We build and equip manual probe stations for wafer and die testing. Operators need a manual three-axis probe micropositioner that sets one needle on a test pad under a microscope.

1. Volume: 500 a year.
2. Three straight, independent axes, each with at least 10 mm of travel. One knob turn moves the tip 0.3 mm at most, with no backlash on reversal.
3. Units stand side by side round the wafer, so all three knobs are worked from the rear or top. Knobs are at least 15 mm across.
4. The body without its arm stays within 120 mm long, 60 mm wide and 100 mm high over all travel. Total mass is 800 g at most.
5. It stands on a ground steel platen whose top is 17.5 mm above the wafer. It lifts off by hand with a pull of 20 to 60 N.
6. The tip reaches the wafer at least 90 mm ahead of the base. Height range at the tip, coarse and fine together, is at least 30 mm. The needle swings away by at least 90 degrees for changing.
7. The arm takes probe holders with a 3.175 mm shank. Supply one holder for 0.508 mm needles, with two SSMC jacks for separate force and sense leads.
8. The signal is up to 1 A and 200 V, in an interlocked box, with a driven guard around it. Guard to earthed metal: at least 10^11 ohms.
9. Contact force is up to 0.1 N. A cable pull of 1.5 N at a jack, in any direction, must not move the needle off its setting.
10. A knob forced to 0.2 N m at the end of its inward travel must not harm the guides.
11. Room air, 15 to 35 °C. Parts near the wafer are wiped with isopropanol.

The maker is a precision engineering firm with turning, milling, grinding, sheet and wire work. It has regular suppliers for castings, mouldings, heat treatment, plating, spark erosion and catalogue parts.

# The design

**What the brief really asks**

The tip stands far ahead of the guides, so play in a guide is magnified at the needle. The contact force is small; the cables set the loads. A 1.5 N pull at the front jack, 135 mm ahead of the lowest guide, makes 200 N mm. The moving parts' own weight adds about 90 N mm.

**Choices that shape the layout**

| Question | Options | Decision |
|---|---|---|
| Guides | Leaf flexures; ball slides | For ±5 mm, a 0.2 mm steel leaf at 400 MPa needs √(3·200,000·0.2·5/400) = 39 mm, and dips 0.6·5²/39 = 0.4 mm. Not straight. Preloaded ball slides. |
| Y drive | Side knob; rear knob with a 45° wedge | A side knob with this screw reaches 57 mm from the centre: 83 mm of width with the base. Wedge. |
| Feed | 0.5 mm thread; 3/16-100 | 0.5 mm misses the 0.3 mm limit. 3/16-100 gives 0.254 mm a turn. |
| Coarse height | Longer Z slide; tilting arm | 30 mm would take 118 turns. Tilting arm. |
| Frame | Steel; aluminium | About 75 cm³ of frame in steel adds some 390 g and passes 1,000 g. Aluminium. |

X is lowest, Y stands on it, and an angle bracket carries Z upright at the front. The X and Y knobs face the rear and the Z knob faces up.

**One slide, used three times**

A slide of 38.1 × 18 × 6 mm runs between two gibs on two rows of five 2.5 mm balls. One gib's pins bear on the walls of wells in the bed. Two set screws push the other gib's pins with 80 N at 23 °C, which is 16 N a ball. Each race contact carries 16/(2·cos 45°) = 11 N, about 2,600 MPa at its centre, so slides and gibs are 440C at 58 HRC. Brass cages move half as far as the slide, and a tab in a slot limits their creep.

**Pushing without backlash**

A ball-tipped screw pushes the slide, and a tension spring in a channel underneath holds the slide against it. The spring's rate is 79,300·0.5⁴/(8·4³·25) = 0.39 N/mm. Stretched 9.0 to 20.6 mm, it pulls about 3.5 to 8 N.

The screw runs in a slit brass bush. A side screw closes the slit block on the bush, taking up thread play and setting the drag. A collar seats on the bush after 5.8 mm of inward feed from the middle, while the slide still has 0.3 mm of room. A pin in a notch stops the return 5.8 mm the other way.

For Y, the ball pushes a 45° ramp fixed in the bracket, so 1 mm of screw gives 1 mm sideways. The ramp also pushes the screw sideways, so the Y bush ends flush with the block's inner face, close to the ramp.

**An arm that tilts and swings**

The steel link turns between two cone points. A spring 12 mm behind the pivot lifts its front against a thumbscrew 9.2 mm ahead. The link tilts 3° up and 15° down. The tip is about 88 mm ahead of the pivot, so this gives 26 mm of height.

The upper insulator turns on top of the link's end, held from below by a shoulder screw and three nested pairs of disc springs. They press with about 290 N and hold the angle by friction. The lower insulator takes the holder. Its thumbscrew works in a brass barrel, so the clamp force stays out of the plastic.

**Keeping signal, guard and earth apart**

Both jack pins are soldered into one contact block, which also clamps the needle. A PEI liner parts the block from the gold-plated housing, which is the guard. From the thumbscrew's head to the nearest metal of the pitch joint it is √(14² + 16.8²) − 4 − 2.75 = 15.1 mm across the PEI.

**Pieces, materials and processes at 500 a year**

| Pieces | Material | Process and what it asks |
|---|---|---|
| Base and sole plates | S235 | Laser; sole ground. Through holes only |
| X base, Y base, bracket, blocks, arm root | 6061-T6 | Milled, anodised. Round inside corners |
| Slides, gibs, wedge | 440C | Milled, hardened, ground. Relief at each vee's root |
| Cages; holder lid | C260 | Laser from strip. Sound webs |
| Fine screws | 303 | Turned. Thread relief |
| Bushes, pitch sleeve, knobs | C360 | Turned; bushes slit, knobs nickel-plated |
| Clamp barrel | C360 | Sawn rod, drilled, tapped |
| Thumbscrews | 11SMnPb30 | Turned, blackened |
| Tilt link | 42CrMo4 | Milled, blackened. Cone seats in line |
| Springs | Spring steel | Coiled |
| Insulators, liner | PEI | Milled. Threads only in brass |
| Housing, contact block | C360 | Housing turned and milled, block milled; gold-plated |
| Needle | Tungsten | Bent, ground, polished. Generous radii |

Milling suits the frame and insulators, since 500 sets hardly repay moulds or dies.

Bought: balls, pins, screws, threaded inserts, disc springs, nylon washer, jacks, and four 8 × 2 mm magnets. The magnets sit 0.9 mm above the sole's face, with the steel sole round them as the outer pole.

**Order of assembly**

1. Screw the plates and X base together. Lay in spring, gibs, cages, balls and slide; set the preload and tighten the gibs. Drive the spring's hook pin last, with a shim under the slide.
2. Add the Y base and build its slide. Fit the wedge and Z slide to the bracket, then screw the bracket on. Bond the magnets.
3. Fit blocks, bushes and fine screws; set the drag.
4. Fit arm root, tilt spring, link, pivot screws and thumbscrew, then the insulators.
5. Build the holder, soldering the pins from below before the lid closes it. Clamp the holder, then the needle.

**Check against the brief**

| Need | Verdict |
|---|---|
| 500 a year | Met by the processes chosen; not costed |
| Travel 10 mm; 0.3 mm a turn | Met: 11.6 mm; 0.254 mm |
| No backlash | Springs load every axis one way; to be tested |
| Knobs | Met: 18 mm, rear and top |
| Body 120 × 60 × 100 mm | Met: 108.8 × 50.8 × 88.6 mm swept |
| 800 g | Met: 650 g |
| Pull-off 20–60 N | Estimated 40 N; to be tested |
| Reach 90 mm | Met: 108 mm with X fully back |
| Height range 30 mm | Met: 26 + 11.6 = 37.6 mm, with about 10 mm of it above the working height |
| Swing 90° | Met: 120° with the needle still clear of the platen, if the base stands at the platen's edge |
| Shank, needle, jacks | Met: 3.25 mm socket, 0.55 mm bore, two SSMC |
| 1 A, 200 V; 10^11 ohms | To be tested |
| Contact force 0.1 N | Met: 0.1·88 = 8.8 N mm at the pivot, which presses the link onto its thumbscrew |
| Cable pull 1.5 N | Missed at 35 °C as drawn: the guides have 6 N a ball left against 6.5 N, so their preload must rise (see below). To be tested: Z fully raised keeps 3.5 − 1.0 = 2.5 N, but the friction joints and the magnets' grip against a sideways pull are unproven |
| Forced knob | Met: 0.2/(0.0023·0.19) = 460 N goes from collar to bush, not to the balls; the Z knob's torque adds only 200·13/845 = 3 N at an end ball of the slides below |
| 15–35 °C | Open: play can return at 35 °C under a cable pull; with 120 N of preload the guides would keep 12 − 6.5 = 5.5 N a ball, to be tested |
| Isopropanol | Met by PEI, PTFE, brass and tungsten; the blackened clamp thumbscrew is to be tested |

**What I accept, and what must still change**

- The aluminium beds grow more than the steel between them. The preload of 80 N at 23 °C falls to an estimated 30 N at 35 °C, or 6 N a ball. A cable pull down and sideways at once takes about 6.5 N at the X slide's end balls, so play could return there when hot. Cables should be tied to the station. This must still change: before release the set screws' force must go up to 120 N at 23 °C, which isn't in the model yet. A ball's squeeze goes with force^⅔, so (120^⅔ − 80^⅔ + 30^⅔)^1.5 = 60 N, or 12 N a ball, would then be left at 35 °C. At 15 °C the force would grow to (120^⅔ + 8/12·(80^⅔ − 30^⅔))^1.5 = 167 N and the race contacts reach 2,600·(167/80)^⅓ = 3,300 MPa, under the 4,200 MPa usual for ball bearings at rest; the springs' return of the stiffer slides has to be tested there.
- The X and Y knobs are 5 mm apart, which is tight for gloves.
- The races are unsealed and need periodic greasing.
- The housing and its thumbscrew carry guard voltage, so 200 V is for the interlocked box only.
- Force and sense join behind the needle, so its own resistance stays in the reading.
- The ground point is 0.02 mm across; finer pads need a bought etched needle.

design.py (build123d, millimetres) builds the pieces and their assembly, and ends with product, the parts list, where each made piece names the folder of its shop programs. Part 1 of 2:

FILE: design.py
"""Manual three-axis probe micropositioner with a tilt and swivel arm and a guarded probe holder."""
from math import acos, atan2, cos, degrees, hypot, radians, sin, sqrt, tan
from typing import NamedTuple

from build123d import *


# Screws and pins
M1_6, M2_5, M3 = 1.6, 2.5, 3
PITCH = {M1_6: 0.35, M2_5: 0.45, M3: 0.5}
CLEAR_D, SEAT_D, SEAT_H = 2.9, 4.8, 2.7  # ISO 4762 M2.5
GRIP, THREAD_H, CORE_H = 3.3, 5.6, 7  # under the head, tapped, drilled
PIN_D = 2
INSERT_D, INSERT_L, INSERT_LEAD, BRIM_D, BRIM_T, PROUD = 4, 6.3, 0.15, 5.5, 0.6, 0.1  # headed brass inserts in the insulators
PIN_BORE, SLIDE_PIN_L, ANCHOR_L = 1.2, 10, 8  # ISO 8752
PEG_L, PEG_DEPTH = 6, 3.2  # the pins of gibs and blocks lie half in each piece

# One ball slide: x is the way its screw pushes, z = 0 is its bed
STAGE, TRAVEL = 38.1, 11.43
HALF = STAGE / 2
STROKE, OVERRUN = 5.8, 0.3  # each way from the middle, and the slide's room beyond its screw's stop
RACE_T, RUN_GAP, GIB_W, SLIDE_W = 6, 0.35, 9, 18
STAGE_H = RACE_T + RUN_GAP
CAGE_GAP = HALF - GIB_W - SLIDE_W / 2
ROW_Y, ROW_Z = (SLIDE_W + CAGE_GAP) / 2, RUN_GAP + RACE_T / 2
BALL_D, BALLS, BALL_PITCH = 2.5, 5, 6.5
BALL_XS = [(i - (BALLS - 1) / 2) * BALL_PITCH for i in range(BALLS)]
VEE = BALL_D / sqrt(2)  # ball centre to the root of a 90 degree race
RELIEF_W, RELIEF = 1, 1.8  # wheel run-out in the root
GIB_SCREW_X, GIB_SCREW_Y, SLIDE_SCREW_X = 11.4, 15, 9
GIB_PIN_X, GIB_PIN_Y, WELL_D, WELL_H = 16, 14, 3, 3.5  # a gib's pins stand in wells in the bed; the fixed gib's bear on the outer wall
GIB_TAKE_UP, PRELOAD_Z, SET_SCREW_L = 0.2, -2, 4  # set screws push the other gib's pins, with 80 N in all at 23 C
CAGE_L, CAGE_H, CAGE_T, CAGE_HOLE = 31, 5, 0.5, 2.8
TAB_X, TAB_W, TAB_H, CAGE_RUN = -10, 3, 4.6, 3.4  # the tab limits the cage's creep
TAB_SLOT_L, TAB_SLOT_W, TAB_SLOT_H = TAB_W + 2 * CAGE_RUN + 0.1, 2, 1.8
CHANNEL_W, CHANNEL_END, Y_CHANNEL_H = 8, -10, 8
CHANNEL_H, SPRING_SLOT_W, SPRING_SLOT_H = 6.4, 6, 5.2
HOOK_X, HOOK_DROP = 16.3, 5.5  # the spring's pin under the slide; its other pin ends flush with the bed
STOP_X, STOP_Y, NOTCH_W, NOTCH_H, NOTCH_R = 9.5, 5, 7, 4.5, 1.6  # stops the slide's return
NOTCH_X, NOTCH_L = STOP_X + OVERRUN / 2, 2 * STROKE + OVERRUN + PIN_D
SPRING_D, SPRING_WIRE, SPRING_Z = 4.5, 0.5, -2.7
SPRING_L = 2 * HOOK_X + PIN_D + SPRING_WIRE
SPRING_COILS, SPRING_FREE = 25, 20.3

# Base and stack
BASE_L, BASE_W, PLATE_T = 63.5, 50.8, 3
SOLE_T = PLATE_T - 0.1  # ground flat for the station's steel platen
MAGNET_D, MAGNET_T, MAGNET_HOLE = 8, 2, 10  # 40 N in all, with the sole as their outer pole
MAGNETS = [(x, y) for x in (-5, 31) for y in (-12, 12)]
SOLE_SCREWS = [(x, y) for x in (-15, 15) for y in (-22, 22)]
X_BASE_H, FOOT_H, FOOT_R, DECK_T = 12.7, 9.2, 4.5, 9.5
LEG_X, LEG_T, LEG_R = 25.4, 7.9, 6.3
BRACKET_REAR, BRACKET_FRONT = RUN_GAP - HALF, LEG_X + LEG_T
PLATEN_Z = 17.5  # the platen's height over the wafer
X_BED_Z = PLATEN_Z + SOLE_T + PLATE_T + X_BASE_H
Y_BED_Z = X_BED_Z + STAGE_H + DECK_T
BRACKET_Z = Y_BED_Z + STAGE_H

# Drives: in a screw block z is the fine screw's axis and x points to the nose
FINE_D, FINE_PITCH, FINE_REACH = 4.76, 0.254, 26.5  # 3/16-100; knob to ball tip
TIP_D, TIP_SEAT_D, TIP_RIM_D, TIP_LIP, TIP_CONE = 3.5, 3.48, 3.9, 0.2, 1
FINE_L = FINE_REACH - TIP_D / 2 + TIP_LIP
NECK_Z, NECK_L, NECK_D = 2, 0.8, 4.2
RUNOUT_L, RUNOUT_D = 1.1, 4.4
KNOB_D, KNOB_H, KNOB_EDGE = 18, 6, 0.5
KNOB_BORE, SPIGOT_D, LEAD_IN = 4, 4.03, 0.3  # press fit on a knurl, drawn plain
BLOCK_BORE, BUSH_L, BUSH_SLIT = 6.5, 9, 1  # the bush is bonded in flush, with its slit on the block's
BUSH_D = BLOCK_BORE - 0.02
BLOCK_W, BLOCK_T, BLOCK_H, NOSE_W, NOSE = 25.4, 9.5, 16, 9, 5.2
COLLAR_D, COLLAR_L = 5.2, FINE_REACH - BLOCK_H - STROKE  # seats on the bush, so that a forced knob can't load the slide
SHOULDER, BLOCK_BACK, PINCH = 3.75, 11.25, 7.5  # from the fine screw's axis
SLIT, PINCH_SEAT, PINCH_THREAD = 0.8, 5.6, 5.5  # the side screw closes the free jaw, and the bush on its thread
MOUNT_Y = 7  # only the far jaw is screwed down
BLOCK_SCREW, BLOCK_PIN = (-PINCH, MOUNT_Y), (-9.3, 10.7)  # the pin keeps it from turning
Y_BLOCK_SCREW, Y_BLOCK_PIN = [(-13.6, y) for y in (MOUNT_Y, 2.6)]
Y_SCREW_Z, Y_BLOCK_BACK = 4.1, 19  # the screw's axis over the bracket's underside
ARCH_W, ARCH_H = 17, 2  # the arch clears the X block
Y_KNOB_X = -HALF - BUSH_L - COLLAR_L - STROKE  # this bush lies as near the ramp as it can
RAMP = FINE_REACH + Y_KNOB_X - TIP_D / 2 + TIP_D / sqrt(2)  # where the 45 degree ramp crosses the screw's axis
WEDGE_REAR, WEDGE_FRONT, WEDGE_SIDE, WEDGE_LAND, WEDGE_CORNER = BRACKET_REAR, -4, -12, 1.5, 2.2
POCKET_SIDE, POCKET_R, POCKET_H = 9, 3.2, Y_SCREW_Z + RACE_T / 2
WEDGE_SCREW_X = -10
WEDGE_CORE_H, WEDGE_THREAD_H = 6, 4.6

# Arm: from the root's rear lower edge
ROOT_DROP, ROOT_W, ROOT_L, ROOT_H = 15.3, 16, 50.4, 15.7
FLANGE_T, FLANGE_H, KNEE_X, ROOF_Z = 10.4, 28.5, 31, 9.7
FLANGE_GRIP, FORK_W, FORK_R = 7.4, 10.2, 2.2
PIVOT_X, PIVOT_Z, THUMB_X = 31.5, 4.8, 40.7
CONE_SEAT_D, CONE_TIP_D, CENTRE_D, CENTRE_H = 2, 0.6, 1, 2  # the link turns without play between two cone points
DRAG_Z = (ROOF_Z + ROOT_H) / 2  # the key reaches this set screw at full tilt
DRAG_L, NYLON_D, NYLON_OUT, NYLON_IN = 6, 1.5, 0.75, 0.8  # its nylon tip brakes the thumbscrew
LINK_W, LINK_H, LINK_L, SWIVEL_X = FORK_W - 0.2, 7.8, 31.5, 25.3  # from the pivot
TAIL_L, TILT_DOWN = 20, 15
HEADROOM = ROOF_Z - PIVOT_Z
TAIL_TOP = (HEADROOM - TAIL_L * sin(radians(TILT_DOWN))) / cos(radians(TILT_DOWN))  # meets the roof at full tilt
TILT_SPRING_X, TILT_SPRING_D, TILT_SPRING_WIRE = -12, 6.5, 0.9
TILT_SPRING_COILS, TILT_SPRING_FREE = 6, 16.7
CUP_D, ROOF_CUP_H, LINK_CUP_Z = 8, 4.8, -2.9  # room for the spring to bow
CUP_SEAT_D, CUP_SEAT_H = 6.8, 1.2  # centres its end coils
TILT_SPRING_L = HEADROOM + ROOF_CUP_H - LINK_CUP_Z
STUD_D, STUD_L, STUD_THREAD_L, STUD_HEAD_D, STUD_HEAD_H = 4, 6, 7, 7, 3  # shoulder screw
STUD_NECK_D, STUD_NECK_L = 2.2, 1.5
WASHER_BORE, WASHER_D, WASHER_T = 4.3, 9, 0.8
DISC_D, DISC_BORE, DISC_T, DISC_CONE, DISC_SEAT_D = 8, 4.2, 0.4, 0.2, 8.2  # DIN 2093 A 8
DISC_PAIRS, DISC_SQUEEZE = 3, 0.1  # greased nested pairs press the swivel with 290 N; half a turn more of its screw locks it
PAIR_H = 2 * DISC_T + DISC_CONE - DISC_SQUEEZE
WEB_T = 2
RUN_FIT = 0.05

# Insulators: the upper's x from the swivel's axis, z from the underside of the jaw; the lower's x from its rear face, z from the pitch screw's axis
SWING = 60  # degrees from the arm's line
AMBER_W, JAW_T, HANG_X, HANG_T, HANG_H, JOINT_Z = 10, 7.5, 8, 6.5, 18.2, -13
POST_T, POST_H, POST_TOP, TOE_L, TOE_H, TOE_R = 9, 25.4, 4.2, 25, 8.4, 1.6
SOCKET_Z, CLAMP_Y = -16.8, -14
SOCKET_D, SOCKET_X = 3.25, 5.8  # takes a 1/8 inch probe holder shank
BARREL_D = 5  # the shank passes through it, so that the thumbscrew's force stays in brass
SLEEVE_D, SLEEVE_BORE = SEAT_D + 0.03, 2.6  # the pitch screw clamps this sleeve on the post's insert, and no plastic
SLEEVE_L = HANG_T - SEAT_H + PROUD

# Holder: x along the shank from the back of the box
SHANK_D, SHANK_L, SHANK_OUT = 3.175, 12, 1.5  # 1/8 inch probe holder shank
FLAT_Y, FLAT_END = 0.2 - SHANK_D / 2, -2  # the thumbscrew's flat keeps the jacks upright
BOX_L, BOX_W, BOX_H = 15.5, 6, 6
CAVITY_W, BOX_ROOF, LID_T = 4.4, 1.5, 0.5  # the lid closes the guard underneath
CAVITY_TOP, LID_Z = BOX_H / 2 - BOX_ROOF, LID_T - BOX_H / 2
LINER_W, LINER_END = CAVITY_W - RUN_FIT, 16.2
JACK_XS, JACK_H, PROBE_Z = (4.3, 10.8), 8.2, -1.2
JACK_HEX_H, JACK_THREAD_D, JACK_THREAD_H = 1.2, 3.5, 3.5
JACK_PIN_D, JACK_PIN_TOP, JACK_TAIL, JACK_CORE_D, JACK_CORE_TOP = 0.5, 7.6, 4.8, 1.8, 5.7  # from the hexagon's seat
CONTACT_W, CONTACT_LOW, CONTACT_TOP = 2.6, -2, 0.8  # joins both jack pins and clamps the needle
CONTACT_HOLE, SOLDER_CUP_D, SOLDER_CUP_H = 0.65, 1.2, 0.6  # soldered from below, apart from the needle's bore
PROBE_SCREW_X, PROBE_SCREW_L, KEY_HOLE = 13.9, 2, 2
NEEDLE_D, NEEDLE_X = 0.5, 11.9  # metric wire for a plain 0.020 x 1.25 inch probe needle, pushed to the end of its bore
NEEDLE_BORE, LINER_BORE = 0.55, 0.7  # take any 0.020 inch (0.508) needle
ANVIL_DEPTH, DOG_D, DOG_L = 2.2, 0.8, 0.4  # the screw's dog point presses the needle on the flat floor of its blind hole
CRANK_X, CRANK_R, CRANK = 19.8, 2.5, [(6.7, 52), (10.3, 5), (2.2, 52)]  # legs: length, degrees down
POINT_L, POINT_D = 5.1, 0.02  # ground and polished, where a needle maker etches it finer


class Thumbscrew(NamedTuple):
    head_d: float
    head_h: float
    edge: float
    d: float
    length: float
    point: float  # radius


TILT_SCREW = Thumbscrew(9.5, 5, 1, M3, 11, 1.4)
TILT_FEED = ((THUMB_X - PIVOT_X - M3 / 2 + TILT_SCREW.point) * tan(radians(TILT_DOWN))
             - (LINK_H / 2 + TILT_SCREW.point) * (1 / cos(radians(TILT_DOWN)) - 1))
TILT_TURNS = [-5040, 360 * TILT_FEED / PITCH[M3]]  # degrees of it: off its thread, and at full tilt
CLAMP_SCREW = Thumbscrew(8, 3.5, 0.6, M2_5, 5.6, 0.4)
CLAMP_TURNS = [-3600, 0]  # off its thread, and tight


class Holes(NamedTuple):
    """Like holes in one face."""
    face: Plane
    at: list
    d: float
    depth: float
    thread: float = 0  # tapped so deep
    ream: bool = False
    flat: bool = False  # a counterbore


def top(z):
    return Plane.XY.offset(z)


def under(z):
    return Plane((0, 0, z), (1, 0, 0), (0, 0, -1))


def near(y):
    return Plane.XZ.offset(-y)


def far(y):
    return Plane((0, y, 0), (1, 0, 0), (0, 1, 0))


def front(x):
    return Plane.YZ.offset(x)


def rear(x):
    return Plane((x, 0, 0), (0, -1, 0), (-1, 0, 0))


def tapped(face, at):
    return [Holes(face, at, M2_5, CORE_H, THREAD_H)]


def counterbored(face, at, thickness, grip=GRIP):
    return [Holes(face, at, CLEAR_D, thickness), Holes(face, at, SEAT_D, thickness - grip, flat=True)]


def bed_holes(bed, side):
    """For the gib screws, the spring's anchor, the gibs' pins and, on this side, the preload screws."""
    ends = [s * GIB_PIN_X for s in SIDES]
    room = (WELL_D - PIN_D) / 2
    wells = [(x, side * y) for y in (room - GIB_PIN_Y, GIB_PIN_Y + room - GIB_TAKE_UP) for x in ends]
    edge = Plane(bed.from_local_coords((0, side * HALF, PRELOAD_Z)), bed.x_dir, side * bed.y_dir)
    return [*tapped(bed, GIB_SCREWS), Holes(bed.offset(-SPRING_SLOT_H), [(-HOOK_X, 0)], PIN_D, DECK_T - SPRING_SLOT_H),
            Holes(bed, wells, WELL_D, WELL_H, flat=True),
            Holes(edge, [(x, 0) for x in ends], M2_5, HALF - GIB_PIN_Y + 0.5, HALF - GIB_PIN_Y - 0.3)]


def mount_holes(face, screw, pin):
    """Where a screw block stands."""
    return tapped(face, [screw]) + [Holes(face, [pin], PIN_D, PEG_DEPTH)]


def insert_holes(face, at, d, depth):
    return [Holes(face, [at], d, depth), Holes(face, [at], BRIM_D + 0.1, BRIM_T - PROUD, flat=True)]


def cup_holes(face, x, depth):
    return [Holes(face, [(x, 0)], CUP_D, depth - CUP_SEAT_H, flat=True), Holes(face, [(x, 0)], CUP_SEAT_D, depth, flat=True)]


def block_holes(height, screw, pin):
    """The bush's bore, the mounting holes, and the pinch screw's hole across the slit."""
    at = [(-PINCH, height - BLOCK_T / 2)]
    return [Holes(top(height), [(0, 0)], BLOCK_BORE, BLOCK_T, ream=True),
            *counterbored(top(height), [screw], height), Holes(under(0), [(pin[0], -pin[1])], PIN_D, PEG_DEPTH),
            *counterbored(near(-BLOCK_W / 2), at, BLOCK_W / 2, PINCH_SEAT),
            Holes(near(0), at, M2_5, PINCH_THREAD + 1, PINCH_THREAD)]


X_BED = Plane.XY
Y_BED = Plane((0, 0, 0), (0, -1, 0), (0, 0, 1))
Z_BED = Plane((BRACKET_FRONT, 0, DECK_T - HALF), (0, 0, -1), (1, 0, 0))
X_SEAT = Plane((-HALF, 0, ROW_Z), (0, 0, 1), (-1, 0, 0))  # of the screw blocks, on the same three pieces
Y_SEAT = Plane((-HALF, 0, STAGE_H + Y_SCREW_Z), (0, 0, 1), (-1, 0, 0))
Z_SEAT = Plane((BRACKET_FRONT + ROW_Z, 0, DECK_T), (1, 0, 0), (0, 0, 1))
SIDES = (1, -1)
SET_SIDES = X_SET, Y_SET, Z_SET = 1, -1, 1  # the side of each bed on which a key reaches the preload screws
GIB_SCREWS = [(i * GIB_SCREW_X, j * GIB_SCREW_Y) for j in SIDES for i in SIDES]
ALONG_X = [(s * SLIDE_SCREW_X, 0) for s in SIDES]
ALONG_Y = [(0, s * SLIDE_SCREW_X) for s in SIDES]

X_BASE_HOLES = (bed_holes(X_BED, X_SET) + mount_holes(X_SEAT, BLOCK_SCREW, BLOCK_PIN)
                + counterbored(top(FOOT_H - X_BASE_H), SOLE_SCREWS, FOOT_H, FOOT_H - SEAT_H))
Y_BASE_HOLES = bed_holes(Y_BED, Y_SET) + mount_holes(Y_SEAT, Y_BLOCK_SCREW, Y_BLOCK_PIN) + counterbored(top(0), ALONG_X, DECK_T)
BRACKET_HOLES = (bed_holes(Z_BED, Z_SET) + mount_holes(Z_SEAT, BLOCK_SCREW, BLOCK_PIN) + counterbored(top(DECK_T), ALONG_Y, DECK_T)
                 + counterbored(near(-HALF), [(WEDGE_SCREW_X, Y_SCREW_Z)], HALF + WEDGE_SIDE, HALF + WEDGE_SIDE - SEAT_H))
SLIDE_HOLES = [Holes(top(RACE_T / 2), ALONG_X, M2_5, RACE_T, RACE_T),
               Holes(top(RACE_T / 2), [(HOOK_X, 0), (STOP_X, STOP_Y)], PIN_D, RACE_T)]
GIB_PINS = [(s * GIB_PIN_X, GIB_PIN_Y - ROW_Y) for s in SIDES]
GIB_HOLES = [*counterbored(top(RACE_T), [(s * GIB_SCREW_X, GIB_SCREW_Y - ROW_Y) for s in SIDES], RACE_T),
             Holes(under(0), [(x, -y) for x, y in GIB_PINS], PIN_D, PEG_DEPTH)]
BLOCK_HOLES = block_holes(BLOCK_H, BLOCK_SCREW, BLOCK_PIN)
Y_BLOCK_HOLES = block_holes(BLOCK_T, Y_BLOCK_SCREW, Y_BLOCK_PIN)
WEDGE_HOLES = [Holes(near(WEDGE_SIDE), [(WEDGE_SCREW_X, 0)], M2_5, WEDGE_CORE_H, WEDGE_THREAD_H)]
ROOT_HOLES = [Holes(rear(0), [(0, ROOT_DROP + SLIDE_SCREW_X)], CLEAR_D, FLANGE_T),
              Holes(rear(0), [(0, ROOT_DROP - SLIDE_SCREW_X)], CLEAR_D, GRIP),
              Holes(front(FLANGE_T), [(0, ROOT_DROP + SLIDE_SCREW_X)], SEAT_D, FLANGE_T - FLANGE_GRIP, flat=True),
              Holes(near(-ROOT_W / 2), [(PIVOT_X, PIVOT_Z)], M2_5, ROOT_W, ROOT_W),
              Holes(top(ROOT_H), [(THUMB_X, 0)], M3, ROOT_H - ROOF_Z, ROOT_H - ROOF_Z),
              Holes(front(ROOT_L), [(0, DRAG_Z)], M3, ROOT_L - THUMB_X + 1, ROOT_L - THUMB_X + 0.2),
              *cup_holes(under(ROOF_Z), PIVOT_X + TILT_SPRING_X, ROOF_CUP_H)]
LINK_SIDES = near(-LINK_W / 2), far(LINK_W / 2)
LINK_HOLES = [*[Holes(side, [(0, 0)], CENTRE_D, CENTRE_H) for side in LINK_SIDES],
              Holes(top(LINK_H / 2), [(SWIVEL_X, 0)], STUD_D + RUN_FIT, LINK_H, ream=True),
              *cup_holes(top(LINK_H / 2), TILT_SPRING_X, LINK_H / 2 - LINK_CUP_Z),
              Holes(under(-LINK_H / 2), [(SWIVEL_X, 0)], DISC_SEAT_D, LINK_H - WEB_T, flat=True)]
SWIVEL_HOLES = insert_holes(top(JAW_T), (0, 0), INSERT_D, JAW_T) + insert_holes(front(HANG_X + HANG_T), (0, JOINT_Z), SEAT_D, HANG_T)
POST_HOLES = [*insert_holes(rear(0), (0, 0), INSERT_D, POST_T),
              Holes(rear(0), [(-CLAMP_Y, SOCKET_Z)], BARREL_D + RUN_FIT, POST_T),
              Holes(near(AMBER_W / 2 - TOE_L), [(SOCKET_X, SOCKET_Z)], SOCKET_D, TOE_L, ream=True)]
JACKS = [(x, 0) for x in JACK_XS]
HOUSING_HOLES = [Holes(top(BOX_H / 2), JACKS, M3, BOX_ROOF, BOX_ROOF), Holes(top(BOX_H / 2), [(PROBE_SCREW_X, 0)], KEY_HOLE, BOX_ROOF)]
LINER_HOLES = [Holes(top(CAVITY_TOP), [*JACKS, (PROBE_SCREW_X, 0)], KEY_HOLE, CAVITY_TOP - CONTACT_TOP),
               Holes(front(LINER_END), [(0, PROBE_Z)], LINER_BORE, LINER_END - PROBE_SCREW_X)]
CONTACT_END, CONTACT_H = PROBE_SCREW_X + CONTACT_W / 2, CONTACT_TOP - CONTACT_LOW
CONTACT_HOLES = [Holes(top(CONTACT_TOP), JACKS, CONTACT_HOLE, CONTACT_H),
                 Holes(under(CONTACT_LOW), JACKS, SOLDER_CUP_D, SOLDER_CUP_H, flat=True),
                 Holes(top(CONTACT_TOP), [(PROBE_SCREW_X, 0)], M1_6, ANVIL_DEPTH, ANVIL_DEPTH - 1.5 * PITCH[M1_6], flat=True),
                 Holes(front(CONTACT_END), [(0, PROBE_Z)], NEEDLE_BORE, CONTACT_END - NEEDLE_X)]

UP, DOWN = (Align.CENTER, Align.CENTER, Align.MIN), (Align.CENTER, Align.CENTER, Align.MAX)
FROM_LEFT = (Align.MIN, Align.CENTER)


# Features that several pieces share

def drill(holes):
    for h in holes:
        with Locations(h.face), Locations(*h.at):
            Cylinder((h.d - PITCH[h.d] if h.thread else h.d) / 2, h.depth, align=DOWN, mode=Mode.SUBTRACT)
            if h.thread:
                Cylinder(h.d / 2, h.thread, align=DOWN, mode=Mode.SUBTRACT)


def cut_bed(bed, channel_h):
    """Spring channel, stop notch and cage slots under a slide."""
    r = CHANNEL_W / 2
    with BuildSketch(bed) as slot:
        Rectangle(STAGE, SPRING_SLOT_W)
    extrude(slot.sketch, -SPRING_SLOT_H, mode=Mode.SUBTRACT)
    end = Plane(bed.from_local_coords((CHANNEL_END, 0, 0)), bed.y_dir, bed.x_dir)
    with BuildSketch(end) as channel:
        SlotOverall(2 * channel_h, CHANNEL_W, rotation=90)
    extrude(channel.sketch, HALF - CHANNEL_END, mode=Mode.SUBTRACT)
    with Locations(bed), Locations((CHANNEL_END, 0, r - channel_h)):
        Cylinder(r, channel_h, align=UP, mode=Mode.SUBTRACT)
        Sphere(r, mode=Mode.SUBTRACT)
    with BuildSketch(bed) as notch:
        with Locations((NOTCH_X, NOTCH_W / 2)):
            RectangleRounded(NOTCH_L, NOTCH_W, NOTCH_R)
    extrude(notch.sketch, -NOTCH_H, mode=Mode.SUBTRACT)
    with BuildSketch(bed) as tab_slots:
        with Locations((TAB_X, ROW_Y), (TAB_X, -ROW_Y)):
            SlotOverall(TAB_SLOT_L, TAB_SLOT_W)
    extrude(tab_slots.sketch, -TAB_SLOT_H, mode=Mode.SUBTRACT)


def cut_races(*rows):
    with BuildSketch(Plane.YZ) as vee:
        with Locations(*rows):
            Rectangle(BALL_D, BALL_D, rotation=45)
            Rectangle(2 * RELIEF, RELIEF_W)
    extrude(vee.sketch, HALF, both=True, mode=Mode.SUBTRACT)


def cut_socket(z, across_flats, depth):
    with BuildSketch(top(z)) as key:
        RegularPolygon(across_flats / 2, 6, major_radius=False)
    extrude(key.sketch, -depth, mode=Mode.SUBTRACT)


def block_outline(back):
    half = [(NOSE, NOSE_W / 2), (-SHOULDER, BLOCK_W / 2), (-back, BLOCK_W / 2)]
    return half + [(x, -y) for x, y in reversed(half)]


def holder_plan(width, end=None):
    """An outline round the rear jack's axis, to a square end or else round the needle's screw."""
    with BuildSketch(mode=Mode.PRIVATE) as outline:
        with Locations(JACKS[0]):
            Circle(width / 2)
            Rectangle((end or PROBE_SCREW_X) - JACK_XS[0], width, align=FROM_LEFT)
        if not end:
            with Locations((PROBE_SCREW_X, 0)):
                Circle(width / 2)
    return outline.sketch.face()


def probe_corners(beyond=0):
    """The needle's centre line in the holder, to where its taper begins, or beyond."""
    corners = [Vector(NEEDLE_X, 0, PROBE_Z), Vector(CRANK_X, 0, PROBE_Z)]
    for length, angle in CRANK[:-1] + [(CRANK[-1][0] + beyond, CRANK[-1][1])]:
        corners.append(corners[-1] + Vector(length, 0).rotate(Axis.Y, angle))
    return corners


# Base and slides

def make_sole_plate():
    with BuildPart() as sole:
        with BuildSketch():
            with Locations((-HALF, 0)):
                Rectangle(BASE_L, BASE_W, align=FROM_LEFT)
            with Locations(*MAGNETS):
                Circle(MAGNET_HOLE / 2, mode=Mode.SUBTRACT)
        extrude(amount=SOLE_T)
        with Locations(*SOLE_SCREWS):
            Hole(M2_5 / 2)
    return sole.part


def make_base_plate():
    with BuildPart() as plate:
        with BuildSketch():
            with Locations((-HALF, 0)):
                Rectangle(BASE_L, BASE_W, align=FROM_LEFT)
            with Locations(*SOLE_SCREWS):
                Circle(CLEAR_D / 2, mode=Mode.SUBTRACT)
        extrude(amount=PLATE_T)
    return plate.part


def make_x_base():
    with BuildPart() as base:
        with BuildSketch(top(-X_BASE_H)):
            RectangleRounded(STAGE, BASE_W, FOOT_R)
        extrude(amount=FOOT_H)
        Box(STAGE, STAGE, X_BASE_H, align=DOWN)
        cut_bed(X_BED, CHANNEL_H)
        drill(X_BASE_HOLES)
    return base.part


def make_y_base():
    with BuildPart() as base:
        Box(STAGE, STAGE, DECK_T, align=DOWN)
        cut_bed(Y_BED, Y_CHANNEL_H)
        drill(Y_BASE_HOLES)
    return base.part


def make_bracket():
    foot = DECK_T - STAGE
    with BuildPart() as bracket:
        with BuildSketch(Plane.XZ) as side:
            Polygon((BRACKET_REAR, 0), (LEG_X, 0), (LEG_X, foot), (BRACKET_FRONT, foot),
                    (BRACKET_FRONT, DECK_T), (BRACKET_REAR, DECK_T), align=None)
            fillet(side.vertices().sort_by_distance((LEG_X, 0))[0], LEG_R)
        extrude(amount=HALF, both=True)
        with BuildSketch():  # the wedge's pocket, open to the rear
            with Locations((WEDGE_FRONT, WEDGE_SIDE)):
                RectangleRounded(HALF, POCKET_SIDE - WEDGE_SIDE, POCKET_R, align=(Align.MAX, Align.MIN))
        extrude(amount=POCKET_H, mode=Mode.SUBTRACT)
        cut_bed(Z_BED, CHANNEL_H)
        drill(BRACKET_HOLES)
    return bracket.part


def make_slide():
    with BuildPart() as slide:
        Box(STAGE, SLIDE_W, RACE_T)
        cut_races((ROW_Y, 0), (-ROW_Y, 0))
        drill(SLIDE_HOLES)
    return slide.part


def make_gib():
    with BuildPart() as gib:
        with Locations((0, (CAGE_GAP + GIB_W) / 2)):
            Box(STAGE, GIB_W, RACE_T, align=UP)
        cut_races((0, ROW_Z))
        drill(GIB_HOLES)
    return gib.part


def make_cage():
    with BuildPart() as cage:
        with BuildSketch():
            Rectangle(CAGE_L, CAGE_H)
            with Locations((TAB_X, -TAB_H / 2)):
                Rectangle(TAB_W, TAB_H)
            with GridLocations(BALL_PITCH, 0, BALLS, 1):
                Circle(CAGE_HOLE / 2, mode=Mode.SUBTRACT)
        extrude(amount=CAGE_T / 2, both=True)
    return cage.part


def make_tube(outside, bore, length):
    with BuildPart() as tube:
        Cylinder(outside / 2, length, align=UP)
        Hole(bore / 2)
    return tube.part


def make_return_spring():
    return make_tube(SPRING_D, SPRING_D - 2 * SPRING_WIRE, SPRING_L)


# Drives

def make_screw_block():
    with BuildPart() as block:
        with BuildSketch():
            Polygon(*block_outline(BLOCK_BACK), align=None)
            Rectangle(BLOCK_BACK, SLIT, align=(Align.MAX, Align.CENTER), mode=Mode.SUBTRACT)
        extrude(amount=BLOCK_H)
        with BuildSketch():  # the slide runs in under the head
            with Locations((-SHOULDER, 0)):
                Rectangle(SHOULDER + NOSE, BLOCK_W, align=FROM_LEFT)
        extrude(amount=BLOCK_H - BLOCK_T, mode=Mode.SUBTRACT)
        drill(BLOCK_HOLES)
    return block.part


def make_y_screw_block():
    with BuildPart() as block:
        with BuildSketch():
            Polygon(*block_outline(Y_BLOCK_BACK), align=None)
            with Locations((-Y_BLOCK_BACK, 0)):
                SlotOverall(ARCH_W, 2 * ARCH_H, rotation=90, mode=Mode.SUBTRACT)
            Rectangle(Y_BLOCK_BACK, SLIT, align=(Align.MAX, Align.CENTER), mode=Mode.SUBTRACT)
        extrude(amount=BLOCK_T)
        drill(Y_BLOCK_HOLES)
    return block.part


def make_bush():
    with BuildPart() as bush:
        Cylinder(BUSH_D / 2, BUSH_L, align=DOWN)
        chamfer(bush.edges().filter_by(GeomType.CIRCLE), LEAD_IN)
        Hole(FINE_D / 2)
        Box(BUSH_D, BUSH_SLIT, BUSH_L, align=(*FROM_LEFT, Align.MAX), mode=Mode.SUBTRACT)
    return bush.part


def make_fine_screw():
    with BuildPart() as screw:
        Cylinder(FINE_D / 2, FINE_L - TIP_CONE, align=UP)
        with Locations((0, 0, FINE_L)):
            Cone(FINE_D / 2, TIP_RIM_D / 2, TIP_CONE, align=DOWN)
            Cylinder(TIP_SEAT_D / 2, TIP_D / 2 + TIP_LIP, align=DOWN, mode=Mode.SUBTRACT)
        Cylinder(COLLAR_D / 2, COLLAR_L, align=UP)
        Cylinder(SPIGOT_D / 2, KNOB_H, align=DOWN)
        chamfer(screw.edges().sort_by(Axis.Z)[0], LEAD_IN)
        with BuildSketch(Plane.XZ):  # neck and thread run-out
            with Locations((NECK_D / 2, NECK_Z)):
                Rectangle(FINE_D, NECK_L, align=Align.MIN)
            with Locations((RUNOUT_D / 2, COLLAR_L)):
                Rectangle(FINE_D, RUNOUT_L, align=Align.MIN)
        revolve(axis=Axis.Z, mode=Mode.SUBTRACT)
    return screw.part


def make_knob():
    with BuildPart() as knob:  # the rim's diamond knurl is drawn plain
        Cylinder(KNOB_D / 2, KNOB_H, align=DOWN)
        chamfer(knob.edges().filter_by(GeomType.CIRCLE), KNOB_EDGE)
        Hole(KNOB_BORE / 2)
    return knob.part


def make_wedge():
    crest = WEDGE_FRONT - WEDGE_LAND
    with BuildPart() as wedge:
        with BuildSketch() as plan:
            Polygon((WEDGE_REAR, WEDGE_SIDE), (WEDGE_FRONT, WEDGE_SIDE), (WEDGE_FRONT, crest - RAMP),
                    (crest, crest - RAMP), (WEDGE_REAR, WEDGE_REAR - RAMP), align=None)
            chamfer(plan.vertices().sort_by_distance((WEDGE_FRONT, WEDGE_SIDE))[0], WEDGE_CORNER)
        extrude(amount=RACE_T / 2, both=True)
        drill(WEDGE_HOLES)
    return wedge.part


# Arm

def make_arm_root():
    with BuildPart() as root:
        with BuildSketch(Plane.XZ):
            Polygon((0, 0), (KNEE_X, 0), (ROOT_L, ROOF_Z), (ROOT_L, ROOT_H), (FLANGE_T, ROOT_H),
                    (FLANGE_T, FLANGE_H), (0, FLANGE_H), align=None)
        extrude(amount=ROOT_W / 2, both=True)
        with BuildSketch():  # the fork that the link lies in
            with Locations((GRIP, 0)):
                RectangleRounded(ROOT_L, FORK_W, FORK_R, align=FROM_LEFT)
        extrude(amount=ROOF_Z, mode=Mode.SUBTRACT)
        drill(ROOT_HOLES)
    return root.part


def make_tilt_link():
    with BuildPart() as link:
        with BuildSketch():
            with Locations((LINK_L - LINK_W / 2, 0)):
                Circle(LINK_W / 2)
                Rectangle(TAIL_L + LINK_L - LINK_W / 2, LINK_W, align=(Align.MAX, Align.CENTER))
        extrude(amount=LINK_H / 2, both=True)
        with BuildSketch(Plane.XZ):
            Polygon((-TAIL_L, TAIL_TOP), (0, LINK_H / 2), (-TAIL_L, LINK_H / 2), align=None)
        extrude(amount=LINK_W / 2, both=True, mode=Mode.SUBTRACT)
        drill(LINK_HOLES)
        with Locations(*LINK_SIDES):
            Cone(0, CONE_SEAT_D / 2, CONE_SEAT_D / 2, align=DOWN, mode=Mode.SUBTRACT)
    return link.part


def make_tilt_spring():
    return make_tube(TILT_SPRING_D, TILT_SPRING_D - 2 * TILT_SPRING_WIRE, TILT_SPRING_L)


def make_thumbscrew(size):
    with BuildPart() as screw:  # the head's knurl is drawn plain
        Cylinder(size.head_d / 2, size.head_h, align=DOWN)
        fillet(screw.edges().filter_by(GeomType.CIRCLE), size.edge)
        Cylinder(size.d / 2, size.length, align=UP)
        fillet(screw.edges().sort_by(Axis.Z)[-1], size.point)
    return screw.part


def make_swivel_insulator():
    with BuildPart() as swivel:
        with BuildSketch():
            Circle(AMBER_W / 2)
            Rectangle(HANG_X + HANG_T, AMBER_W, align=FROM_LEFT)
        extrude(amount=JAW_T)
        with Locations((HANG_X + HANG_T / 2, 0)):
            Box(HANG_T, AMBER_W, HANG_H, align=DOWN)
        drill(SWIVEL_HOLES)
    return swivel.part


def make_holder_insulator():
    with BuildPart() as post:
        with BuildSketch(Plane.YZ) as side:
            with Locations((AMBER_W / 2, POST_TOP - POST_H)):
                Rectangle(AMBER_W, POST_H, align=(Align.MAX, Align.MIN))
                Rectangle(TOE_L, TOE_H, align=(Align.MAX, Align.MIN))
            fillet(side.vertices().sort_by_distance((-AMBER_W / 2, POST_TOP - POST_H + TOE_H))[0], TOE_R)
        extrude(amount=POST_T)
        drill(POST_HOLES)
    return post.part


def make_headed_bush(outside, bore, length):
    with BuildPart() as bush:  # its knurl is drawn plain
        Cylinder(outside / 2, length, align=DOWN)
        chamfer(bush.edges().sort_by(Axis.Z)[0], INSERT_LEAD)
        Cylinder(BRIM_D / 2, BRIM_T, align=DOWN)
        Hole(bore / 2)
    return bush.part


def make_pitch_sleeve():
    return make_headed_bush(SLEEVE_D, SLEEVE_BORE, SLEEVE_L)


def make_clamp_barrel():
    with BuildPart() as barrel:
        Cylinder(BARREL_D / 2, POST_T, align=DOWN)
        Hole(M2_5 / 2, SOCKET_X)
        with Locations(near(0)), Locations((0, -SOCKET_X)):
            Hole(SOCKET_D / 2)
    return barrel.part


# Holder and needle

def make_holder_housing():
    with BuildPart() as housing:
        with BuildSketch(top(LID_Z)):
            Rectangle(BOX_L, BOX_W, align=FROM_LEFT)
        extrude(amount=BOX_H - LID_T)
        with BuildSketch(Plane.YZ):
            Circle(SHANK_D / 2)
        extrude(amount=-SHANK_L)
        chamfer(housing.edges().sort_by(Axis.X)[0], LEAD_IN)
        with Locations((FLAT_END, FLAT_Y)):
            Box(SHANK_L, SHANK_D, SHANK_D, align=(Align.MAX, Align.MAX, Align.CENTER), mode=Mode.SUBTRACT)
        extrude(top(LID_Z) * holder_plan(CAVITY_W, BOX_L), CAVITY_TOP - LID_Z, mode=Mode.SUBTRACT)
        drill(HOUSING_HOLES)
    return housing.part


def make_holder_lid():
    with BuildPart() as lid:
        Box(BOX_L, BOX_W, LID_T, align=(*FROM_LEFT, Align.MIN))
    return lid.part


def make_holder_liner():
    with BuildPart() as liner:
        extrude(top(LID_Z) * holder_plan(LINER_W, LINER_END), CAVITY_TOP - LID_Z)
        extrude(top(LID_Z) * holder_plan(CONTACT_W + RUN_FIT), CONTACT_TOP - LID_Z, mode=Mode.SUBTRACT)
        drill(LINER_HOLES)
    return liner.part


def make_contact_block():
    with BuildPart() as contact:
        extrude(top(CONTACT_LOW) * holder_plan(CONTACT_W), CONTACT_H)
        drill(CONTACT_HOLES)
    return contact.part


POINT = Pos(probe_corners()[-1]) * Rot(0, 90 + CRANK[-1][1], 0)  # the needle's origin, at the root of its taper


def make_needle():
    corners = [point(POINT.inverse(), *corner) for corner in probe_corners()]
    with BuildPart() as needle:
        with BuildLine():
            FilletPolyline(*reversed(corners), radius=CRANK_R)
        with BuildSketch():
            Circle(NEEDLE_D / 2)
        sweep()
        Cone(NEEDLE_D / 2, POINT_D / 2, POINT_L, align=UP)
    return needle.part


# Bought parts

def make_cap_screw(length):
    with BuildPart() as screw:  # ISO 4762 M2.5
        Cylinder(4.5 / 2, M2_5, align=UP)
        chamfer(screw.edges().sort_by(Axis.Z)[-1], 0.2)
        Cylinder(M2_5 / 2, length, align=DOWN)
        cut_socket(M2_5, 2, 1.4)
    return screw.part


def make_set_screw(d, length, tip_d, key, dog=0):
    with BuildPart() as screw:  # ISO 4026, with a small tip ISO 4027, with a dog point ISO 4028
        Cylinder(d / 2, length - dog, align=DOWN)
        chamfer(screw.edges().sort_by(Axis.Z)[0], (d - tip_d) / 2)
        if dog:
            Cylinder(tip_d / 2, length, align=DOWN)
        cut_socket(0, key, 0.4 * length)
    return screw.part


def make_drag_screw():
    with BuildPart() as screw:
        with Locations((0, 0, NYLON_OUT)):
            Cylinder(M3 / 2, DRAG_L - NYLON_OUT, align=UP)
            Cylinder(NYLON_D / 2, NYLON_IN, align=UP, mode=Mode.SUBTRACT)
        cut_socket(DRAG_L, 1.5, 1.8)
    return screw.part


def make_swivel_screw():
    with BuildPart() as screw:
        Cylinder(STUD_D / 2, STUD_L, align=UP)
        Cylinder(STUD_NECK_D / 2, STUD_NECK_L, align=DOWN)
        with Locations((0, 0, -STUD_NECK_L)):
            Cylinder(M3 / 2, STUD_THREAD_L - STUD_NECK_L, align=DOWN)
        with Locations((0, 0, STUD_L)):
            Cylinder(STUD_HEAD_D / 2, STUD_HEAD_H, align=UP)
        cut_socket(STUD_L + STUD_HEAD_H, 2, 1.5)
    return screw.part


def make_disc_spring():
    low = -(DISC_T + DISC_CONE) / 2
    with BuildPart() as disc:  # at its free height
        with BuildSketch(Plane.XZ):
            Polygon((DISC_BORE / 2, low), (DISC_D / 2, -low - DISC_T), (DISC_D / 2, -low), (DISC_BORE / 2, low + DISC_T), align=None)
        revolve(axis=Axis.Z)
    return disc.part


def make_pin(d, length, bore=0):
    with BuildPart() as pin:
        Cylinder(d / 2, length, align=UP)
        chamfer(pin.edges().filter_by(GeomType.CIRCLE), min(0.2, d / 10))
        if bore:
            Hole(bore / 2)
    return pin.part


def make_ball(d):
    with BuildPart() as ball:
        Sphere(d / 2)
    return ball.part


def make_jack_shell():
    with BuildPart() as shell:  # SSMC jack: 6-40 UNF coupling thread, 2.6 nose
        with BuildSketch():
            RegularPolygon(2, 6, major_radius=False)
        extrude(amount=JACK_HEX_H)
        Cylinder(JACK_THREAD_D / 2, JACK_THREAD_H, align=UP)
        Cylinder(2.6 / 2, JACK_H, align=UP)
        Cylinder(M3 / 2, BOX_ROOF, align=DOWN)
        Hole(JACK_CORE_D / 2)
    return shell.part


def copies(name, *numbers):
    return [f"{name}-{n}" for n in numbers]


def batch(name, size, k):
    """The names of the k-th batch of copies, counted from 0."""
    return copies(name, *range(k * size + 1, (k + 1) * size + 1))


def point(frame, *xyz):
    return (frame * Pos(*xyz)).position


def way(frame, *xyz):
    return point(frame, *xyz) - frame.position


def put(names, direction, travel=25):
    return {"put": [names] if isinstance(names, str) else names, "from": direction, "travel": travel}

if __name__ == "__main__":
    FLIP = Rot(180, 0, 0)
    sole, deck = Pos(0, 0, PLATEN_Z), Pos(0, 0, BRACKET_Z)
    stages = x_stage, y_stage, z_stage = Pos(0, 0, X_BED_Z), Pos(0, 0, Y_BED_Z) * Y_BED.location, deck * Z_BED.location
    races = [stage * Rot(0, 0, turn) * Pos(0, ROW_Y) for stage in stages for turn in (0, 180)]
    rows = [stage * Pos(0, s * ROW_Y, ROW_Z) for stage in stages for s in SIDES]
    x_block, y_block, z_block = x_stage * X_SEAT.location, Pos(0, 0, Y_BED_Z) * Y_SEAT.location, deck * Z_SEAT.location
    mounts = [(x_block, BLOCK_SCREW, BLOCK_PIN), (y_block, Y_BLOCK_SCREW, Y_BLOCK_PIN), (z_block, BLOCK_SCREW, BLOCK_PIN)]
    preloads = [stage * Pos(s * GIB_PIN_X, side * (GIB_PIN_Y + PIN_D / 2 + SET_SCREW_L), PRELOAD_Z) * Rot(-90 * side, 0, 0)
                for stage, side in zip(stages, SET_SIDES) for s in SIDES]
    heads = [x_block * Pos(0, 0, BLOCK_H), y_block * Pos(0, 0, BLOCK_T), z_block * Pos(0, 0, BLOCK_H)]
    in_line = Pos(-HALF - FINE_REACH, 0, ROW_Z)
    drives = [at * Rot(0, 90, 0) for at in (x_stage * in_line, deck * Pos(Y_KNOB_X, 0, Y_SCREW_Z), z_stage * in_line)]
    root = Pos(point(z_stage, ROOT_DROP, 0, STAGE_H))
    link = root * Pos(PIVOT_X, 0, PIVOT_Z)
    pivots = [link * Rot(90 * s, 0, 0) * Pos(0, 0, (LINK_W - CONE_SEAT_D + CONE_TIP_D) / 2 + SET_SCREW_L) for s in SIDES]
    thumb = root * Pos(THUMB_X, 0, PIVOT_Z + LINK_H / 2 + TILT_SCREW.length) * FLIP
    drag = root * Pos(THUMB_X + M3 / 2, 0, DRAG_Z) * Rot(0, 90, 0)
    swivel = link * Pos(SWIVEL_X, 0, LINK_H / 2 + WASHER_T) * Rot(0, 0, SWING)
    stud_head = swivel * Pos(0, 0, -WASHER_T - WEB_T - DISC_PAIRS * PAIR_H)
    post = swivel * Pos(HANG_X + HANG_T + 2 * PROUD, 0, JOINT_Z)
    clamp = post * Pos(SOCKET_X + FLAT_Y - CLAMP_SCREW.length, CLAMP_Y, SOCKET_Z) * Rot(0, 90, 0)
    holder = post * Pos(SOCKET_X, AMBER_W / 2 - TOE_L - SHANK_OUT, SOCKET_Z) * Rot(0, 0, -90)
    jacks = [holder * Pos(x, 0, BOX_H / 2) for x in JACK_XS]
    core_tail = BOX_H / 2 - CONTACT_TOP

    slide, gib, cage, spring, ball = make_slide(), make_gib(), make_cage(), make_return_spring(), make_ball(BALL_D)
    block, bush, fine_screw, knob, tip = make_screw_block(), make_bush(), make_fine_screw(), make_knob(), make_ball(TIP_D)
    screw, long_screw, pinch_screw, disc = make_cap_screw(8), make_cap_screw(12), make_cap_screw(10), make_disc_spring()
    preload_screw, pivot_screw = [make_set_screw(M2_5, SET_SCREW_L, tip_d, 1.3) for tip_d in (1.9, CONE_TIP_D)]
    slide_pin, anchor, peg = [make_pin(PIN_D, length, PIN_BORE) for length in (SLIDE_PIN_L, ANCHOR_L, PEG_L)]
    magnet, shell = make_pin(MAGNET_D, MAGNET_T), make_jack_shell()
    core, jack_pin = make_tube(JACK_CORE_D, JACK_PIN_D, core_tail + JACK_CORE_TOP), make_pin(JACK_PIN_D, JACK_TAIL + JACK_PIN_TOP)

    assembly = Compound(children=[
        sole * make_sole_plate(),  # Sole plate-1
        sole * Pos(0, 0, SOLE_T) * make_base_plate(),  # Base plate-1
        *[sole * Pos(x, y, SOLE_T - MAGNET_T) * magnet for x, y in MAGNETS],  # Magnet
        *[x_stage * Pos(x, y, FOOT_H - X_BASE_H - SEAT_H) * long_screw for x, y in SOLE_SCREWS],  # Sole screw
        Pos(0, 0, X_BED_Z) * make_x_base(),  # X base-1
        Pos(0, 0, Y_BED_Z) * make_y_base(),  # Y base-1
        deck * make_bracket(),  # Bracket-1
        *[stage * Pos(0, 0, ROW_Z) * slide for stage in stages],  # Slide
        *[race * gib for race in races],  # Gib
        *[stage * Pos(x, y, GRIP) * screw for stage in stages for x, y in GIB_SCREWS],  # Gib screw
        *[race * Pos(x, y, -PEG_L / 2) * peg for race in races for x, y in GIB_PINS],  # Gib pin
        *[at * preload_screw for at in preloads],  # Preload screw
        *[row * Rot(90, 0, 0) * cage for row in rows],  # Cage
        *[race * Pos(x, 0, ROW_Z) * ball for race in races for x in BALL_XS],  # Ball
        *[stage * Pos(HOOK_X, 0, -HOOK_DROP) * slide_pin for stage in stages],  # Hook pin
        *[stage * Pos(STOP_X, STOP_Y, RACE_T - SLIDE_PIN_L) * slide_pin for stage in stages],  # Stop pin
        *[stage * Pos(-HOOK_X, 0, -ANCHOR_L) * anchor for stage in stages],  # Anchor pin
        *[stage * Pos(-SPRING_L / 2, 0, SPRING_Z) * Rot(0, 90, 90) * spring for stage in stages],  # Return spring
        *[at * block for at in (x_block, z_block)],  # Screw block
        y_block * make_y_screw_block(),  # Y screw block-1
        *[at * Pos(*xy, GRIP) * screw for at, xy, _ in mounts],  # Block screw
        *[at * Pos(*xy, -PEG_L / 2) * peg for at, _, xy in mounts],  # Block pin
        *[drive * Pos(0, 0, COLLAR_L + STROKE) * FLIP * bush for drive in drives],  # Bush
        *[head * Pos(-PINCH, -PINCH_SEAT, -BLOCK_T / 2) * Rot(90, 0, 0) * pinch_screw for head in heads],  # Pinch screw
        *[drive * fine_screw for drive in drives],  # Fine screw
        *[drive * knob for drive in drives],  # Knob
        *[drive * Pos(0, 0, FINE_REACH - TIP_D / 2) * tip for drive in drives],  # Tip ball
        *[stage * Pos(x, y, STAGE_H + GRIP) * screw for stage in (x_stage, y_stage) for x, y in ALONG_X],  # Stack screw
        deck * Pos(0, 0, Y_SCREW_Z) * make_wedge(),  # Wedge-1
        deck * Pos(WEDGE_SCREW_X, SEAT_H - HALF, Y_SCREW_Z) * Rot(90, 0, 0) * screw,  # Wedge screw-1
        root * make_arm_root(),  # Arm root-1
        z_stage * Pos(SLIDE_SCREW_X, 0, STAGE_H + GRIP) * screw,  # Stack screw-5
        z_stage * Pos(-SLIDE_SCREW_X, 0, STAGE_H + FLANGE_GRIP) * long_screw,  # Arm screw-1
        link * make_tilt_link(),  # Tilt link-1
        *[at * pivot_screw for at in pivots],  # Pivot screw
        link * Pos(TILT_SPRING_X, 0, LINK_CUP_Z) * make_tilt_spring(),  # Tilt spring-1
        thumb * make_thumbscrew(TILT_SCREW),  # Tilt thumbscrew-1
        drag * make_drag_screw(),  # Drag screw-1
        drag * make_pin(NYLON_D, NYLON_OUT + NYLON_IN),  # Drag screw tip-1
        swivel * Pos(0, 0, -WASHER_T) * make_tube(WASHER_D, WASHER_BORE, WASHER_T),  # Swivel washer-1
        *[stud_head * Pos(0, 0, (i + 0.5) * PAIR_H - s * DISC_T / 2) * Rot(180 * i, 0, 0) * disc for i in range(DISC_PAIRS) for s in SIDES],  # Disc spring
        stud_head * Pos(0, 0, STUD_L) * FLIP * make_swivel_screw(),  # Swivel screw-1
        swivel * make_swivel_insulator(),  # Swivel insulator-1
        swivel * Pos(0, 0, JAW_T + PROUD) * make_headed_bush(INSERT_D, M3, INSERT_L),  # Swivel insert-1
        post * Pos(-PROUD, 0) * Rot(0, 90, 0) * make_pitch_sleeve(),  # Pitch sleeve-1
        post * Pos(-PROUD, 0) * Rot(0, -90, 0) * make_headed_bush(INSERT_D, M2_5, INSERT_L),  # Pitch insert-1
        swivel * Pos(HANG_X + SEAT_H, 0, JOINT_Z) * Rot(0, -90, 0) * long_screw,  # Arm screw-2
        post * make_holder_insulator(),  # Holder insulator-1
        post * Pos(0, CLAMP_Y, SOCKET_Z) * Rot(0, -90, 0) * make_clamp_barrel(),  # Clamp barrel-1
        clamp * make_thumbscrew(CLAMP_SCREW),  # Clamp thumbscrew-1
        holder * make_holder_housing(),  # Holder housing-1
        *[jack * shell for jack in jacks],  # Jack shell
        *[jack * Pos(0, 0, -core_tail) * core for jack in jacks],  # Jack dielectric
        *[jack * Pos(0, 0, -JACK_TAIL) * jack_pin for jack in jacks],  # Jack pin
        holder * make_holder_liner(),  # Holder liner-1
        holder * make_contact_block(),  # Contact block-1
        holder * Pos(0, 0, -BOX_H / 2) * make_holder_lid(),  # Holder lid-1
        holder * POINT * make_needle(),  # Needle-1
        holder * Pos(PROBE_SCREW_X, 0, PROBE_Z + NEEDLE_D / 2 + PROBE_SCREW_L) * make_set_screw(M1_6, PROBE_SCREW_L, DOG_D, 0.7, DOG_L),  # Probe screw-1
    ])

    def made(material, finish, *names):
        return {name: {"folder": name.lower().replace(" ", "_"), "material": material, "finish": finish} for name in names}

    def thread(male, d, pitch, start, end):
        return [{"male": male, "d": d, "pitch": pitch, "from": start, "to": end}]

    JACK = "SSMC coaxial bulkhead jack, M3 mount, 1 A 250 V"
    DRAG = "set screw with nylon tip M3 x 6, socket 1.5"
    ROLL_PIN = {"material": "stainless steel 420", "finish": "stainless steel", "grams": 0.15}
    pieces = {
        **made("mild steel S235", "blackened steel", "Base plate"),
        **made("mild steel S235", "#48454a phosphated", "Sole plate"),
        **made("aluminium 6061-T6", "#1e1d23 anodised", "X base", "Y base", "Bracket", "Screw block", "Y screw block"),
        **made("alloy steel 42CrMo4", "blackened steel", "Tilt link"),
        **made("aluminium 6061-T6", "#3c3c42 anodised", "Arm root"),
        **made("stainless steel 440C", "ground steel", "Slide", "Wedge"),
        **made("stainless steel 440C", "#7d7b76 steel", "Gib"),
        **made("brass C260", "brass", "Cage"),
        **made("brass C360", "brass", "Bush", "Pitch sleeve", "Clamp barrel"),
        **made("brass C360", "nickel", "Knob"),
        **made("stainless steel 303", "stainless steel", "Fine screw"),
        **made("spring steel", "spring steel", "Return spring", "Tilt spring"),
        **made("free-cutting steel 11SMnPb30", "blackened steel", "Tilt thumbscrew", "Clamp thumbscrew"),
        **made("PEI", "#c46a10 plastic", "Swivel insulator", "Holder insulator", "Holder liner"),
        **made("brass C360", "gold", "Holder housing", "Contact block"),
        **made("brass C260", "gold", "Holder lid"),
        **made("tungsten", "steel", "Needle"),
        **{name: {"bought": "ISO4762 M2.5x8", "finish": "stainless steel"} for name in ("Gib screw", "Block screw", "Stack screw", "Wedge screw")},
        **{name: {"bought": "ISO4762 M2.5x12", "finish": "stainless steel"} for name in ("Arm screw", "Sole screw")},
        "Pinch screw": {"bought": "ISO4762 M2.5x10", "finish": "stainless steel"},
        "Preload screw": {"bought": "ISO4026 M2.5x4", "finish": "stainless steel"},
        "Pivot screw": {"bought": "set screw ISO 4027 M2.5 x 4, cone point, 45H, with nylon patch", "material": "steel, 45H", "finish": "steel",
                        "grams": 0.1, "threads": thread(True, M2_5, PITCH[M2_5], [0, 0, 0], [0, 0, (M2_5 - CONE_TIP_D) / 2 - SET_SCREW_L])},
        "Probe screw": {"bought": "set screw ISO 4028 M1.6 x 2, dog point, A2", "material": "stainless steel 304", "finish": "stainless steel",
                        "grams": 0.02, "threads": thread(True, M1_6, PITCH[M1_6], [0, 0, 0], [0, 0, DOG_L + (M1_6 - PITCH[M1_6] - DOG_D) / 2 - PROBE_SCREW_L])},
        "Drag screw": {"bought": DRAG, "material": "steel, 45H", "finish": "blackened steel", "grams": 0.2,
                       "threads": thread(True, M3, PITCH[M3], [0, 0, NYLON_OUT], [0, 0, DRAG_L])},
        "Drag screw tip": {"bought": DRAG, "material": "pa66", "finish": "white nylon", "grams": 0.003},
        "Swivel screw": {"bought": "shoulder screw 4 x 6, M3, 12.9, with nylon patch", "material": "alloy steel 12.9", "finish": "blackened steel", "grams": 1.7,
                         "threads": thread(True, M3, PITCH[M3], [0, 0, -STUD_NECK_L], [0, 0, -STUD_THREAD_L])},
        "Swivel washer": {"bought": "plastic washer M4, 4.3 x 9 x 0.8, nylon", "material": "pa66", "finish": "white nylon", "grams": 0.045},
        "Disc spring": {"bought": "disc spring DIN 2093 A, 8 x 4.2 x 0.4, 210 N", "material": "spring steel 51CrV4",
                        "finish": "phosphated, dark grey", "grams": 0.11, "flexible": True},
        **{name: {"bought": f"headed heat-set insert M{d:g} x {INSERT_L}, knurled", "material": "brass", "finish": "brass", "grams": 0.45,
                  "threads": thread(False, d, PITCH[d], [0, 0, 0], [0, 0, -INSERT_L])} for name, d in (("Swivel insert", M3), ("Pitch insert", M2_5))},
        **{name: {"bought": "slotted spring pin ISO 8752 2 x 6", **ROLL_PIN, "grams": 0.1} for name in ("Gib pin", "Block pin")},
        "Hook pin": {"bought": "slotted spring pin ISO 8752 2 x 10", **ROLL_PIN},
        "Stop pin": {"bought": "slotted spring pin ISO 8752 2 x 10", **ROLL_PIN},
        "Anchor pin": {"bought": "slotted spring pin ISO 8752 2 x 8", **ROLL_PIN},
        "Ball": {"bought": "BALL 2.5"},
        "Tip ball": {"bought": "BALL 3.5"},
        "Magnet": {"bought": "MAGNET 8x2"},
        "Jack shell": {"bought": JACK, "material": "brass", "finish": "gold", "grams": 0.4,
                       "threads": thread(True, M3, PITCH[M3], [0, 0, 0], [0, 0, -BOX_ROOF])},  # and 6-40 UNF for the user's plug
        "Jack dielectric": {"bought": JACK, "material": "PTFE", "finish": "white plastic", "grams": 0.04},
        "Jack pin": {"bought": JACK, "material": "brass", "finish": "gold", "grams": 0.02},
    }
    pieces["Fine screw"]["threads"] = thread(True, FINE_D, FINE_PITCH, [0, 0, COLLAR_L + RUNOUT_L], [0, 0, FINE_L - TIP_CONE])
    pieces["Bush"]["threads"] = thread(False, FINE_D, FINE_PITCH, [0, 0, 0], [0, 0, -BUSH_L])
